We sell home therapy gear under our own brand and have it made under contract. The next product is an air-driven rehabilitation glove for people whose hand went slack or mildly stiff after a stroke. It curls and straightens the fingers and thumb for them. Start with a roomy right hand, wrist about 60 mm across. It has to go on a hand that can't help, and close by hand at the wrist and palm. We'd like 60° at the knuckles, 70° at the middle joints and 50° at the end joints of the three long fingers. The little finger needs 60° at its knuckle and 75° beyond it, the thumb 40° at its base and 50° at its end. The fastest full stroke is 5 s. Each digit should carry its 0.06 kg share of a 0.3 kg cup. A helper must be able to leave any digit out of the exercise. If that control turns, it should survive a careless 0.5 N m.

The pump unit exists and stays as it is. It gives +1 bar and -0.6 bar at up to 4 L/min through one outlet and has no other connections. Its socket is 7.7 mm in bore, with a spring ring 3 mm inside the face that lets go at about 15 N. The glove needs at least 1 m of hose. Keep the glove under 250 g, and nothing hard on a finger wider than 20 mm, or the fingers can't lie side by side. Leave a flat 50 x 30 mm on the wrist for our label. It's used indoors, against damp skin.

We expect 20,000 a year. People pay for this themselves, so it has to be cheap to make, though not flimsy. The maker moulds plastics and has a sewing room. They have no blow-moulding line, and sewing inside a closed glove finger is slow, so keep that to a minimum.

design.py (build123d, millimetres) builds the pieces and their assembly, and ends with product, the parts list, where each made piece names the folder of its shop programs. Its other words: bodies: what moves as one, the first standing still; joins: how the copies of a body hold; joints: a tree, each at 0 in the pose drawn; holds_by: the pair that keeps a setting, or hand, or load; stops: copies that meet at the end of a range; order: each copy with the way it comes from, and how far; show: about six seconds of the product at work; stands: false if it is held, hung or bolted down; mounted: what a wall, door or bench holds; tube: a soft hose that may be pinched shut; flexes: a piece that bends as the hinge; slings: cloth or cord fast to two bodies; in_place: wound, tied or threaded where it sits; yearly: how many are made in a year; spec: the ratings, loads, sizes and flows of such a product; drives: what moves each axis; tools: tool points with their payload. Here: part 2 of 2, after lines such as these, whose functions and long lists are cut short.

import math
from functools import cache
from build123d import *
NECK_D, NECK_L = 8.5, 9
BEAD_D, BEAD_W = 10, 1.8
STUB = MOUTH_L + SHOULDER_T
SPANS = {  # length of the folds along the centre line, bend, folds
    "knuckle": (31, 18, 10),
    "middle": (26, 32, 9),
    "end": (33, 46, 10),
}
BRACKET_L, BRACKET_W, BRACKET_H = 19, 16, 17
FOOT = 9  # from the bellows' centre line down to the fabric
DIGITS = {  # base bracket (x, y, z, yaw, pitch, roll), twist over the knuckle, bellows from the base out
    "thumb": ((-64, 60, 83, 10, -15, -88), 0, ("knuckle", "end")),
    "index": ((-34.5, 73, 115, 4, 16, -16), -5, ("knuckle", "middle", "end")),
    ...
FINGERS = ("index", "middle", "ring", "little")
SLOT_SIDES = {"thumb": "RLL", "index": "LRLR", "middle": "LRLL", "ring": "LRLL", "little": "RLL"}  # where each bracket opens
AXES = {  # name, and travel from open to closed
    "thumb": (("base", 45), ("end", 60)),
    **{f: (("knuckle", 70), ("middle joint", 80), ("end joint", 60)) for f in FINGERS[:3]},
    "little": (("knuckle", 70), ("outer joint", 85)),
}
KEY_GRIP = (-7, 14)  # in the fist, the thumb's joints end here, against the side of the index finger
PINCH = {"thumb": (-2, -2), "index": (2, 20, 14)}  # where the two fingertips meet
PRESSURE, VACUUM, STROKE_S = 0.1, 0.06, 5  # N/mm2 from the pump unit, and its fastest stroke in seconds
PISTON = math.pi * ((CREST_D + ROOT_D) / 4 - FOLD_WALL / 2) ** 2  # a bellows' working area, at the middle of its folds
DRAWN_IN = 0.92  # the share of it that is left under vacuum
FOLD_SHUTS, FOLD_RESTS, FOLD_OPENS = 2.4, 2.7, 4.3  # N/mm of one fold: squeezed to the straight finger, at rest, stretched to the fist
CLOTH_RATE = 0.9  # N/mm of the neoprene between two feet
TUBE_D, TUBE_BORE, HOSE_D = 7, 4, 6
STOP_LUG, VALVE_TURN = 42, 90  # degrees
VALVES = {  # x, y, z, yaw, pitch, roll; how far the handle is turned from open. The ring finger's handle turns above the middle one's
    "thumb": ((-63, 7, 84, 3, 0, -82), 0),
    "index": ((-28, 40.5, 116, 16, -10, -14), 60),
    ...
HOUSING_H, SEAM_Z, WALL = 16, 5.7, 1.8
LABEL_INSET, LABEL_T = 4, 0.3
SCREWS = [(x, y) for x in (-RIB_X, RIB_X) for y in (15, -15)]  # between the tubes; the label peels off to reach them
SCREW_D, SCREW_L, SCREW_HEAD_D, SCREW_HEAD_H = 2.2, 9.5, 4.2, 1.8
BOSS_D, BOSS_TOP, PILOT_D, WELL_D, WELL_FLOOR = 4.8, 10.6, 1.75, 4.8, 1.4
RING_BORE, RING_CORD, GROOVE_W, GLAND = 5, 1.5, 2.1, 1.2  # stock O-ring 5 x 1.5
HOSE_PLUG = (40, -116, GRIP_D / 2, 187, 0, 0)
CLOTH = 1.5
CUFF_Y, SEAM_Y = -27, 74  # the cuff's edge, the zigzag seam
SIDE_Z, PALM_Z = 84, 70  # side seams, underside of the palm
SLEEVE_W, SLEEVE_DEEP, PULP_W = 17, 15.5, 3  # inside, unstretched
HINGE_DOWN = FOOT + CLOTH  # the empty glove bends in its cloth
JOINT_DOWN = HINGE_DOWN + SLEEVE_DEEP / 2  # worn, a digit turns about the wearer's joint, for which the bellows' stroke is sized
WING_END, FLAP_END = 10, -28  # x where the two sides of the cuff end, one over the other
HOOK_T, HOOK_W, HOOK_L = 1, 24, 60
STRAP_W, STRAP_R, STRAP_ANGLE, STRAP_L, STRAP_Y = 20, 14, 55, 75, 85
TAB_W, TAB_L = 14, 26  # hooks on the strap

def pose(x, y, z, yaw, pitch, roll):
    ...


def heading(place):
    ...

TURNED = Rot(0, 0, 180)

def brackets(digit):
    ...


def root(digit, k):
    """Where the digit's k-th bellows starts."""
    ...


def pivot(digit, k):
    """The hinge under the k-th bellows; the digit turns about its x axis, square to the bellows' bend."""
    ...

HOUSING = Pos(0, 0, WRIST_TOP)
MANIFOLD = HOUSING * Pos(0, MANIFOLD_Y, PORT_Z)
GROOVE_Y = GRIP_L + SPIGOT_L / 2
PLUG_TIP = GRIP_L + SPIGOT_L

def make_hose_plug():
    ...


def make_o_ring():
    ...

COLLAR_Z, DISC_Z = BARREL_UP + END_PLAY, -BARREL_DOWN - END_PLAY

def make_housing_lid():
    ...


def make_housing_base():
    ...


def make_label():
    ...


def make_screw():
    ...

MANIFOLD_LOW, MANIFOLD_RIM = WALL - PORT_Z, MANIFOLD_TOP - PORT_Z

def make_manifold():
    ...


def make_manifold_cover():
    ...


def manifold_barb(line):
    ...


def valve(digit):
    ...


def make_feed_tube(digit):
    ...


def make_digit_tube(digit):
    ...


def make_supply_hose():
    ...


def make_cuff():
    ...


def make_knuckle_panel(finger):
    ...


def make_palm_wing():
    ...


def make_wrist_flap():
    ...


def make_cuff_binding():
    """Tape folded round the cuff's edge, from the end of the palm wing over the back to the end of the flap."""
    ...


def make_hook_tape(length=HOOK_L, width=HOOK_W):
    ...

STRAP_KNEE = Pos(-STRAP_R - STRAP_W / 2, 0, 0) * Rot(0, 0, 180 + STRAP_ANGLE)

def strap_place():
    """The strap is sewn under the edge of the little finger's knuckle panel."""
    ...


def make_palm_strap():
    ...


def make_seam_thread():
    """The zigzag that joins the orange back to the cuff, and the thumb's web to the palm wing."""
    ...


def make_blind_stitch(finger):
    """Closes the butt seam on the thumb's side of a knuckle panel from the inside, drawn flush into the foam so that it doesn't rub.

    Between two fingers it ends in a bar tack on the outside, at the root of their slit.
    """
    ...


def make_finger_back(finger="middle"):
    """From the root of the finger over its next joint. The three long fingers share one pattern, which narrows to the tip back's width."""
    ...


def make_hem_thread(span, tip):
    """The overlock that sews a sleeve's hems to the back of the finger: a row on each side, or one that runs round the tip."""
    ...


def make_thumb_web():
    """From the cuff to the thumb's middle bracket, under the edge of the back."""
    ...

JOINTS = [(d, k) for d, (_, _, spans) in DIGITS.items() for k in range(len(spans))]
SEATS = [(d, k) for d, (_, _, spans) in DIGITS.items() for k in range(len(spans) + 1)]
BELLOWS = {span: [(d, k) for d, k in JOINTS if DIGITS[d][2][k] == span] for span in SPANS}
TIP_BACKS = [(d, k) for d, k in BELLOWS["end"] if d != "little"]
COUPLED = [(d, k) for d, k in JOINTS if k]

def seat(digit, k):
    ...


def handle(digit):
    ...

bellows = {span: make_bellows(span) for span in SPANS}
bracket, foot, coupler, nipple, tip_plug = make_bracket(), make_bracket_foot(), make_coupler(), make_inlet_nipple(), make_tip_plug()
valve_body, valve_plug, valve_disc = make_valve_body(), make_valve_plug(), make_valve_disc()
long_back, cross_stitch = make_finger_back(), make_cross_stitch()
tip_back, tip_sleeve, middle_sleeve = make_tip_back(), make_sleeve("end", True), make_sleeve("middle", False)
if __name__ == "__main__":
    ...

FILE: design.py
    tip_thread, middle_thread, screw = make_hem_thread("end", True), make_hem_thread("middle", False), make_screw()
    assembly = Compound(children=[
        Pos() * make_cuff(),  # Cuff-1
        Pos() * make_palm_wing(),  # Palm wing-1
        Pos() * make_wrist_flap(),  # Wrist flap-1
        Pos(FLAP_END + HOOK_W / 2 + 3, (CUFF_Y + SEAM_Y) / 2, PALM_Z - HOOK_T) * Rot(0, 0, 90) * make_hook_tape(),  # Flap hook tape-1
        strap_place() * make_palm_strap(),  # Palm strap-1
        strap_place() * STRAP_KNEE * Pos(STRAP_L - TAB_L / 4, 0, CLOTH) * make_hook_tape(TAB_L, TAB_W),  # Strap hook tape-1
        Pos() * make_cuff_binding(),  # Cuff binding-1
        Pos() * make_seam_thread(),  # Seam thread-1
        Pos() * make_knuckle_panel("index"),  # Index knuckle panel-1
        Pos() * make_knuckle_panel("middle"),  # Middle knuckle panel-1
        Pos() * make_knuckle_panel("ring"),  # Ring knuckle panel-1
        Pos() * make_knuckle_panel("little"),  # Little knuckle panel-1
        Pos() * make_blind_stitch("index"),  # Index blind stitch-1
        Pos() * make_blind_stitch("middle"),  # Middle blind stitch-1
        Pos() * make_blind_stitch("ring"),  # Ring blind stitch-1
        Pos() * make_blind_stitch("little"),  # Little blind stitch-1
        brackets("thumb")[0] * make_thumb_web(),  # Thumb web-1
        *[brackets(d)[k] * long_back for d, k in BELLOWS["middle"]],  # Finger back
        brackets("little")[1] * make_finger_back("little"),  # Little finger back-1
        *[brackets(d)[k] * tip_back for d, k in TIP_BACKS],  # Tip back
        *[brackets(d)[k + 1] * TURNED * Pos(0, STUB, 0) * middle_sleeve for d, k in BELLOWS["middle"]],  # Middle sleeve
        *[brackets(d)[k] * tip_sleeve for d, k in BELLOWS["end"]],  # Tip sleeve
        *[brackets(d)[k] * middle_thread for d, k in BELLOWS["middle"]],  # Middle hem thread
        *[brackets(d)[k] * tip_thread for d, k in BELLOWS["end"]],  # Tip hem thread
        *[brackets(d)[k] * Pos(0, 0, -FOOT) * cross_stitch for d, k in COUPLED],  # Cross stitch
        *[seat(d, k) * Pos(0, 0, -FOOT) * foot for d, k in SEATS],  # Bracket foot
        *[seat(d, k) * bracket for d, k in SEATS],  # Bracket
        *[root(d, k) * bellows["knuckle"] for d, k in BELLOWS["knuckle"]],  # Knuckle bellows
        *[root(d, k) * bellows["middle"] for d, k in BELLOWS["middle"]],  # Middle bellows
        *[root(d, k) * bellows["end"] for d, k in BELLOWS["end"]],  # End bellows
        *[brackets(d)[0] * nipple for d in DIGITS],  # Inlet nipple
        *[brackets(d)[k] * coupler for d, k in COUPLED],  # Coupler
        *[brackets(d)[-1] * tip_plug for d in DIGITS],  # Tip plug
        *[valve(d) * valve_body for d in DIGITS],  # Valve body
        *[handle(d) * valve_plug for d in DIGITS],  # Valve plug
        *[handle(d) * Pos(0, 0, DISC_Z) * valve_disc for d in DIGITS],  # Valve disc
        Pos() * make_feed_tube("thumb"),  # Thumb feed tube-1
        Pos() * make_feed_tube("index"),  # Index feed tube-1
        Pos() * make_feed_tube("middle"),  # Middle feed tube-1
        Pos() * make_feed_tube("ring"),  # Ring feed tube-1
        Pos() * make_feed_tube("little"),  # Little feed tube-1
        Pos() * make_digit_tube("thumb"),  # Thumb tube-1
        Pos() * make_digit_tube("index"),  # Index tube-1
        Pos() * make_digit_tube("middle"),  # Middle tube-1
        Pos() * make_digit_tube("ring"),  # Ring tube-1
        Pos() * make_digit_tube("little"),  # Little tube-1
        HOUSING * make_housing_base(),  # Housing base-1
        HOUSING * make_housing_lid(),  # Housing lid-1
        HOUSING * Pos(0, 0, HOUSING_H - LABEL_T) * make_label(),  # Face label-1
        *[HOUSING * Pos(x, y, BOSS_TOP + WELL_FLOOR) * screw for x, y in SCREWS],  # Screw
        MANIFOLD * make_manifold(),  # Manifold-1
        MANIFOLD * Pos(0, 0, MANIFOLD_RIM) * make_manifold_cover(),  # Manifold cover-1
        Pos() * make_supply_hose(),  # Supply hose-1
        pose(*HOSE_PLUG) * make_hose_plug(),  # Hose plug-1
        pose(*HOSE_PLUG) * Pos(0, GROOVE_Y + GROOVE_W / 2, 0) * Rot(90, 0, 0) * make_o_ring(),  # O-ring-1
    ])


# ---- The product ----
def at(place):
    return [round(v, 3) for v in place.position]


def way(vector):
    return [round(v, 4) for v in vector]


def up(place):
    return Plane(place).z_dir


def link(d, k):
    return f"{d} link {k}" if k else "hand"


def joint(d, k):
    return f"{d} {AXES[d][k][0]}"


def each(piece, d):
    return f"{piece}-{list(DIGITS).index(d) + 1}"


def bracket_at(d, k):
    return f"Bracket-{SEATS.index((d, k)) + 1}"


def foot_at(d, k):
    return bracket_at(d, k).replace("-", " foot-")


def fitting_at(d, k):
    return f"Coupler-{COUPLED.index((d, k)) + 1}" if (d, k) in COUPLED else each("Tip plug" if k else "Inlet nipple", d)


def bellows_over(d, k):
    span = DIGITS[d][2][k]
    return f"{span.title()} bellows-{BELLOWS[span].index((d, k)) + 1}"


def back_over(d, k):
    if (d, k) in TIP_BACKS:
        return f"Tip back-{TIP_BACKS.index((d, k)) + 1}"
    if (d, k) in BELLOWS["middle"]:
        return f"Finger back-{BELLOWS['middle'].index((d, k)) + 1}"
    return "Thumb web-1" if d == "thumb" else f"{d.title()} {'finger back' if k else 'knuckle panel'}-1"


def sleeve_under(d, k):
    span = DIGITS[d][2][k]
    return f"{'Tip' if span == 'end' else 'Middle'} sleeve-{BELLOWS[span].index((d, k)) + 1}"


def hem_thread(d, k):
    return sleeve_under(d, k).replace("sleeve", "hem thread")


def blind_stitch(f):
    return f"{f.title()} blind stitch-1"


def cross_stitch_at(d, k):
    return f"Cross stitch-{COUPLED.index((d, k)) + 1}"


def cloth_at(d, k):
    return [back_over(d, k), sleeve_under(d, k), hem_thread(d, k)] if k else [back_over(d, k)]


def tubes(d):
    return f"{d.title()} feed tube-1", f"{d.title()} tube-1"


def travel(d, k):
    """A joint's range, from straight to closed."""
    bent = SPANS[DIGITS[d][2][k]][1]
    return [-bent, AXES[d][k][1] - bent]


def least_torque(d, k, arm):
    """In the fist, after the folds' spring and the cloth's stretch, or on the straight digit under vacuum; the hinge lies arm under the bellows."""
    count = SPANS[DIGITS[d][2][k]][2]
    opening, closing = (math.radians(abs(end)) for end in travel(d, k))
    fist = (PRESSURE * PISTON - FOLD_OPENS / count * arm * closing) * arm - CLOTH_RATE * (arm - FOOT - CLOTH / 2) ** 2 * closing
    straight = (VACUUM * PISTON * DRAWN_IN - FOLD_SHUTS / count * arm * opening) * arm
    return min(fist, straight)


def drive(d, k):
    """Both ratings hold worn and empty. Peak is full pressure, or the thrust at which a bellows on a blocked finger starts to arch."""
    length, _, count = SPANS[DIGITS[d][2][k]]
    rated = min(least_torque(d, k, arm) for arm in (HINGE_DOWN, JOINT_DOWN))
    peak = PISTON * min(PRESSURE * HINGE_DOWN, 2 * math.pi * FOLD_RESTS / count / length * JOINT_DOWN)
    return {"joint": joint(d, k), "by": [bracket_at(d, k), bellows_over(d, k)], "rated": round(rated / 1000, 3), "peak": round(peak / 1000, 3), "speed": AXES[d][k][1] / STROKE_S}


def put(copies, direction=None, distance=15):
    step = {"put": copies if isinstance(copies, list) else [copies]}
    return {**step, "from": way(direction), "travel": distance} if direction else step


def valve_parts(d):
    return [each(f"Valve {part}", d) for part in ("body", "plug", "disc")]


def chain_steps(d):
    places, steps = brackets(d), [put(fitting_at(d, 0))]
    for k in range(len(places) - 1):
        steps += [put(bellows_over(d, k), heading(places[k])), put(fitting_at(d, k + 1), heading(places[k + 1]))]
    return [{"group": f"{d} chain", "steps": steps}, put(f"@{d} chain", heading(places[0]), 60)]


def bracket_steps(d, opening):
    """The brackets that open one way. Each goes down beside its chain, then sideways over its foot and its necks."""
    seats = {bracket_at(d, k): Plane(seat(d, k)) for k, side in enumerate(SLOT_SIDES[d]) if side == opening}
    return [{"put": [copy], "path": [way(-place.x_dir * (BRACKET_W + BEAD_D) / 2), way(place.z_dir * 30)]} for copy, place in seats.items()]


def line_steps(d):
    feed, tube = tubes(d)
    return [put(feed, heading(manifold_barb(d))), put(valve_parts(d), heading(valve(d))), put(tube, heading(valve(d)))]


def grip(*closed):
    """Joint values with the digits named fully closed, and the others fully open."""
    return {joint(d, k): travel(d, k)[d in closed] for d, k in JOINTS}


def held(d, angles):
    return {joint(d, k): angle for k, angle in enumerate(angles)}


def handles(turn, digits):
    return {f"{d} valve": turn - VALVES[d][1] for d in digits}


def made(name, material, finish, **more):
    return {name: {"folder": name.lower().replace(" ", "_"), "material": material, "finish": finish, **more}}


UP, FORWARD = Vector(0, 0, 1), Vector(0, 1, 0)
ORANGE, BLACK, WHITE, BLUE, RUBBER = "#f58a24 fabric", "#12191b fabric", "#e4e4e0 plastic", "#1272cf plastic", "#1b1d21 rubber"
ORANGE_PANELS = ["Palm strap", "Thumb web", "Finger back", "Little finger back", "Tip back", "Middle sleeve", "Tip sleeve", *[f"{f.title()} knuckle panel" for f in FINGERS]]
THREADS = ["Seam thread", "Cross stitch", "Middle hem thread", "Tip hem thread", *[blind_stitch(f)[:-2] for f in FINGERS]]
AIR_COCK = "two-way plastic air valve, quarter turn with a friction plug, barbs for 4 mm tube, 2 bar"
MADE = [
    *[(name, "fabric", BLACK) for name in ("Cuff", "Palm wing", "Wrist flap")],  # loop-faced neoprene, loops outward
    *[(name, "fabric", BLACK) for name in ("Flap hook tape", "Strap hook tape")],
    *[(name, "fabric", ORANGE) for name in ORANGE_PANELS],
    *[(name, "ABS", WHITE) for name in ("Bracket", "Bracket foot", "Housing base", "Housing lid")],
    *[(name, "PP", WHITE) for name in ("Manifold", "Manifold cover")],
    *[(name, "acetal (POM)", "black plastic") for name in ("Inlet nipple", "Coupler", "Tip plug")],
    ("Hose plug", "acetal (POM)", WHITE),
    ("Face label", "PC", "#1d1d1d plastic"),
]

product = {
    "name": "Pneumatic hand rehabilitation glove",
    "yearly": 20000,
    "pieces": {
        **{name: entry for row in MADE for name, entry in made(*row).items()},
        **{name: entry for span in SPANS for name, entry in made(f"{span.title()} bellows", "TPU", RUBBER, flexible=True).items()},
        **{name: {"bought": AIR_COCK, "material": "acetal (POM)", "finish": finish} for name, finish in (("Valve body", BLUE), ("Valve plug", BLUE), ("Valve disc", WHITE))},
        **{tube[:-2]: {"bought": "silicone tube 4 x 7, cut to length", "material": "silicone", "finish": RUBBER, "tube": TUBE_D} for d in DIGITS for tube in tubes(d)},
        "Supply hose": {"bought": "polyurethane hose 4 x 6, cut to length", "material": "TPU", "finish": RUBBER, "tube": HOSE_D},
        **{name: {"bought": "polyester sewing thread, tex 70", "material": "fabric", "finish": ORANGE} for name in THREADS},
        "Cuff binding": {"bought": "elastic binding tape 10 mm, folded", "material": "fabric", "finish": BLACK},
        "Screw": {"bought": f"TAPPING {SCREW_D}x{SCREW_L}"},
        "O-ring": {"bought": f"ORING {RING_BORE}x{RING_CORD}"},
    },
    "bodies": {
        "hand": ["Cuff-1"],
        **{link(d, k + 1): [bracket_at(d, k + 1), foot_at(d, k + 1), fitting_at(d, k + 1), bellows_over(d, k), *cloth_at(d, k), *[cross_stitch_at(*far) for far in COUPLED if far == (d, k + 1)]] for d, k in JOINTS},
        **{f"{d} handle": valve_parts(d)[1:] for d in DIGITS},
    },
    # The flap's hooks close on the palm wing's loop face, and the strap's on the flap's. The feet's and the housing's stitches are not drawn
    "joins": [
        *[["Cuff-1", other, "sew"] for other in ("Palm wing-1", "Wrist flap-1", "Seam thread-1", "Cuff binding-1", "Housing base-1", *[foot_at(d, 0) for d in ("thumb", "index", "ring")])],
        *[["Palm wing-1", other, "sew"] for other in ("Cuff binding-1", "Thumb web-1", "Seam thread-1", foot_at("thumb", 0))],
        ["Thumb web-1", "Seam thread-1", "sew"],
        *[[back_over(f, 0), other, "sew"] for f in FINGERS for other in ("Cuff-1", "Seam thread-1", foot_at(f, 0))],
        *[[blind_stitch(f), back_over(d, 0), "sew"] for neighbour, f in zip(DIGITS, FINGERS) for d in (neighbour, f)],
        *[["Wrist flap-1", other, "sew"] for other in ("Cuff binding-1", "Flap hook tape-1")],
        *[["Palm strap-1", other, "sew"] for other in (back_over("little", 0), "Seam thread-1", "Strap hook tape-1")],
        *[[back_over(d, k), foot_at(d, k + 1), "sew"] for d, k in JOINTS],
        *[[back_over(d, k), other, "sew"] for d, k in COUPLED for other in (foot_at(d, k), back_over(d, k - 1), sleeve_under(d, k), hem_thread(d, k))],
        *[[cross_stitch_at(d, k), back_over(d, k - side), "sew"] for d, k in COUPLED for side in (0, 1)],
        *[[bracket_at(d, k), foot_at(d, k), "glue"] for d, k in SEATS],
        *[[bellows_over(d, k), bracket_at(d, k), "snap"] for d, k in JOINTS],
        *[[fitting_at(d, k + 1), bracket_at(d, k + 1), "snap"] for d, k in JOINTS],
        *[[bellows_over(d, k), fitting_at(d, k + end), "press"] for d, k in JOINTS for end in (0, 1)],
        *[[tube, barbed, "press"] for d in DIGITS for tube, far in zip(tubes(d), ("Manifold-1", fitting_at(d, 0))) for barbed in (each("Valve body", d), far)],
        *[[each("Valve disc", d), each("Valve plug", d), "press"] for d in DIGITS],
        ["Supply hose-1", "Manifold-1", "press"],
        ["Supply hose-1", "Hose plug-1", "press"],
        ["Manifold cover-1", "Manifold-1", "weld"],
        ["Face label-1", "Housing lid-1", "glue"],
    ],
    "joints": [
        *[{"name": joint(d, k), "type": "hinge", "on": link(d, k), "moves": link(d, k + 1), "at": at(pivot(d, k)), "axis": way(-Plane(pivot(d, k)).x_dir), "range": travel(d, k), "flexes": bellows_over(d, k)} for d, k in JOINTS],
        *[{"name": f"{d} valve", "type": "hinge", "on": "hand", "moves": f"{d} handle", "at": at(valve(d)), "axis": way(-up(valve(d))), "range": [-VALVES[d][1], VALVE_TURN - VALVES[d][1]], "holds_by": valve_parts(d)[:2]} for d in DIGITS],
    ],
    "stops": [{"joint": f"{d} valve", "at": turn - VALVES[d][1], "between": [each("Valve plug", d), each("Valve body", d)]} for d in DIGITS for turn in (0, VALVE_TURN)],
    "slings": [[cloth, link(d, k), link(d, k + 1)] for d, k in JOINTS for cloth in cloth_at(d, k)] + [[blind_stitch(f), "hand", link(f, 1)] for f in FINGERS],
    # The glove has no electrics. Its one supply is air, +1 to -0.6 bar at up to 4 l/min, from a pump unit in a case of its own:
    # hose plug, supply hose, manifold, then for each digit a feed tube, a hand valve, a tube, an inlet nipple and its bellows in series.
    # A digit's bellows share one valve and are not driven singly
    "drives": [drive(d, k) for d, k in JOINTS],
    "tools": [{"on": bracket_at(d, len(DIGITS[d][2])), "at": at(brackets(d)[-1] * Pos(0, 0, -FOOT - SLEEVE_DEEP / 2)), "payload_kg": 0.06} for d in DIGITS],
    "order": [
        put("Cuff-1"),
        *[put(back_over(d, 0), FORWARD) for d in (*FINGERS, "thumb")],
        *[{"put": [thread], "in_place": "threaded"} for thread in ("Seam thread-1", *map(blind_stitch, FINGERS))],
        *[put(back_over(d, k), heading(brackets(d)[k])) for d, k in COUPLED],
        *[{"put": [cross_stitch_at(d, k)], "in_place": "threaded"} for d, k in COUPLED],
        # The feet are tacked on while the back is still an open sheet, with nothing over or under their holes.
        *[put(foot_at(d, k), up(brackets(d)[k])) for d, k in SEATS],
        *[put(sleeve_under(d, k), -up(brackets(d)[k + (DIGITS[d][2][k] == "middle")]), 20) for d, k in COUPLED],
        *[{"put": [hem_thread(d, k)], "in_place": "threaded"} for d, k in COUPLED],
        put("Housing base-1", UP),
        put("Palm wing-1", -UP),
        {"group": "flap", "steps": [put("Wrist flap-1"), put("Flap hook tape-1", UP, 20)]},
        put("@flap", -UP, 20),
        {"group": "strap", "steps": [put("Palm strap-1"), put("Strap hook tape-1", UP, 20)]},
        put("@strap", -UP, 20),
        put("Cuff binding-1", -FORWARD),
        {"group": "hose", "steps": [put("Hose plug-1"), put("O-ring-1", heading(pose(*HOSE_PLUG))), put("Supply hose-1", -heading(pose(*HOSE_PLUG)))]},
        {"group": "air lines", "steps": [put("Manifold-1"), put("Manifold cover-1", UP), put("@hose", -FORWARD), *[step for d in DIGITS for step in line_steps(d)]]},
        put("@air lines", UP, 60),
        put("Housing lid-1", UP, 25),
        put([f"Screw-{k + 1}" for k in range(len(SCREWS))], UP),
        put("Face label-1", UP, 5),
        *[step for d in DIGITS for step in (*chain_steps(d), *bracket_steps(d, "L"))],
        *[step for d in reversed(DIGITS) for step in bracket_steps(d, "R")],
    ],
    "show": [
        {"move": handles(0, DIGITS), "seconds": 0.4},
        {"move": grip(), "seconds": 0.8},
        {"move": {**grip(*FINGERS), **held("thumb", KEY_GRIP)}, "seconds": 1.3},
        {"move": grip(), "seconds": 1.1},
        {"move": handles(VALVE_TURN, FINGERS), "seconds": 0.4},
        {"move": grip("thumb"), "seconds": 0.9},
        {"move": {**grip(), **handles(0, ("index",))}, "seconds": 0.7},
        {"move": {**held("thumb", PINCH["thumb"]), **held("index", PINCH["index"])}, "seconds": 1},
    ],
    "spec": {
        "grams": 170,
        "loads": [*[{"in": vessel, "bar": 1} for vessel in ("Manifold-1", bellows_over("index", 0))], {"joint": "thumb valve", "newton_metres": 0.5}],
        "flows": [{"of": "air", "bar": 1, "in": at(pose(*HOSE_PLUG) * Pos(0, PLUG_TIP - 1, 0)), "out": at(brackets(d)[-1] * Pos(0, -NECK_L, 0)), "open": handles(0, (d,)), "shut": handles(VALVE_TURN, (d,)), "bore": 2} for d in DIGITS],
    },
    "stands": False,
    "mounted": ["Cuff-1"],  # it is worn, and the wearer's hand carries it and gives it its bones
}
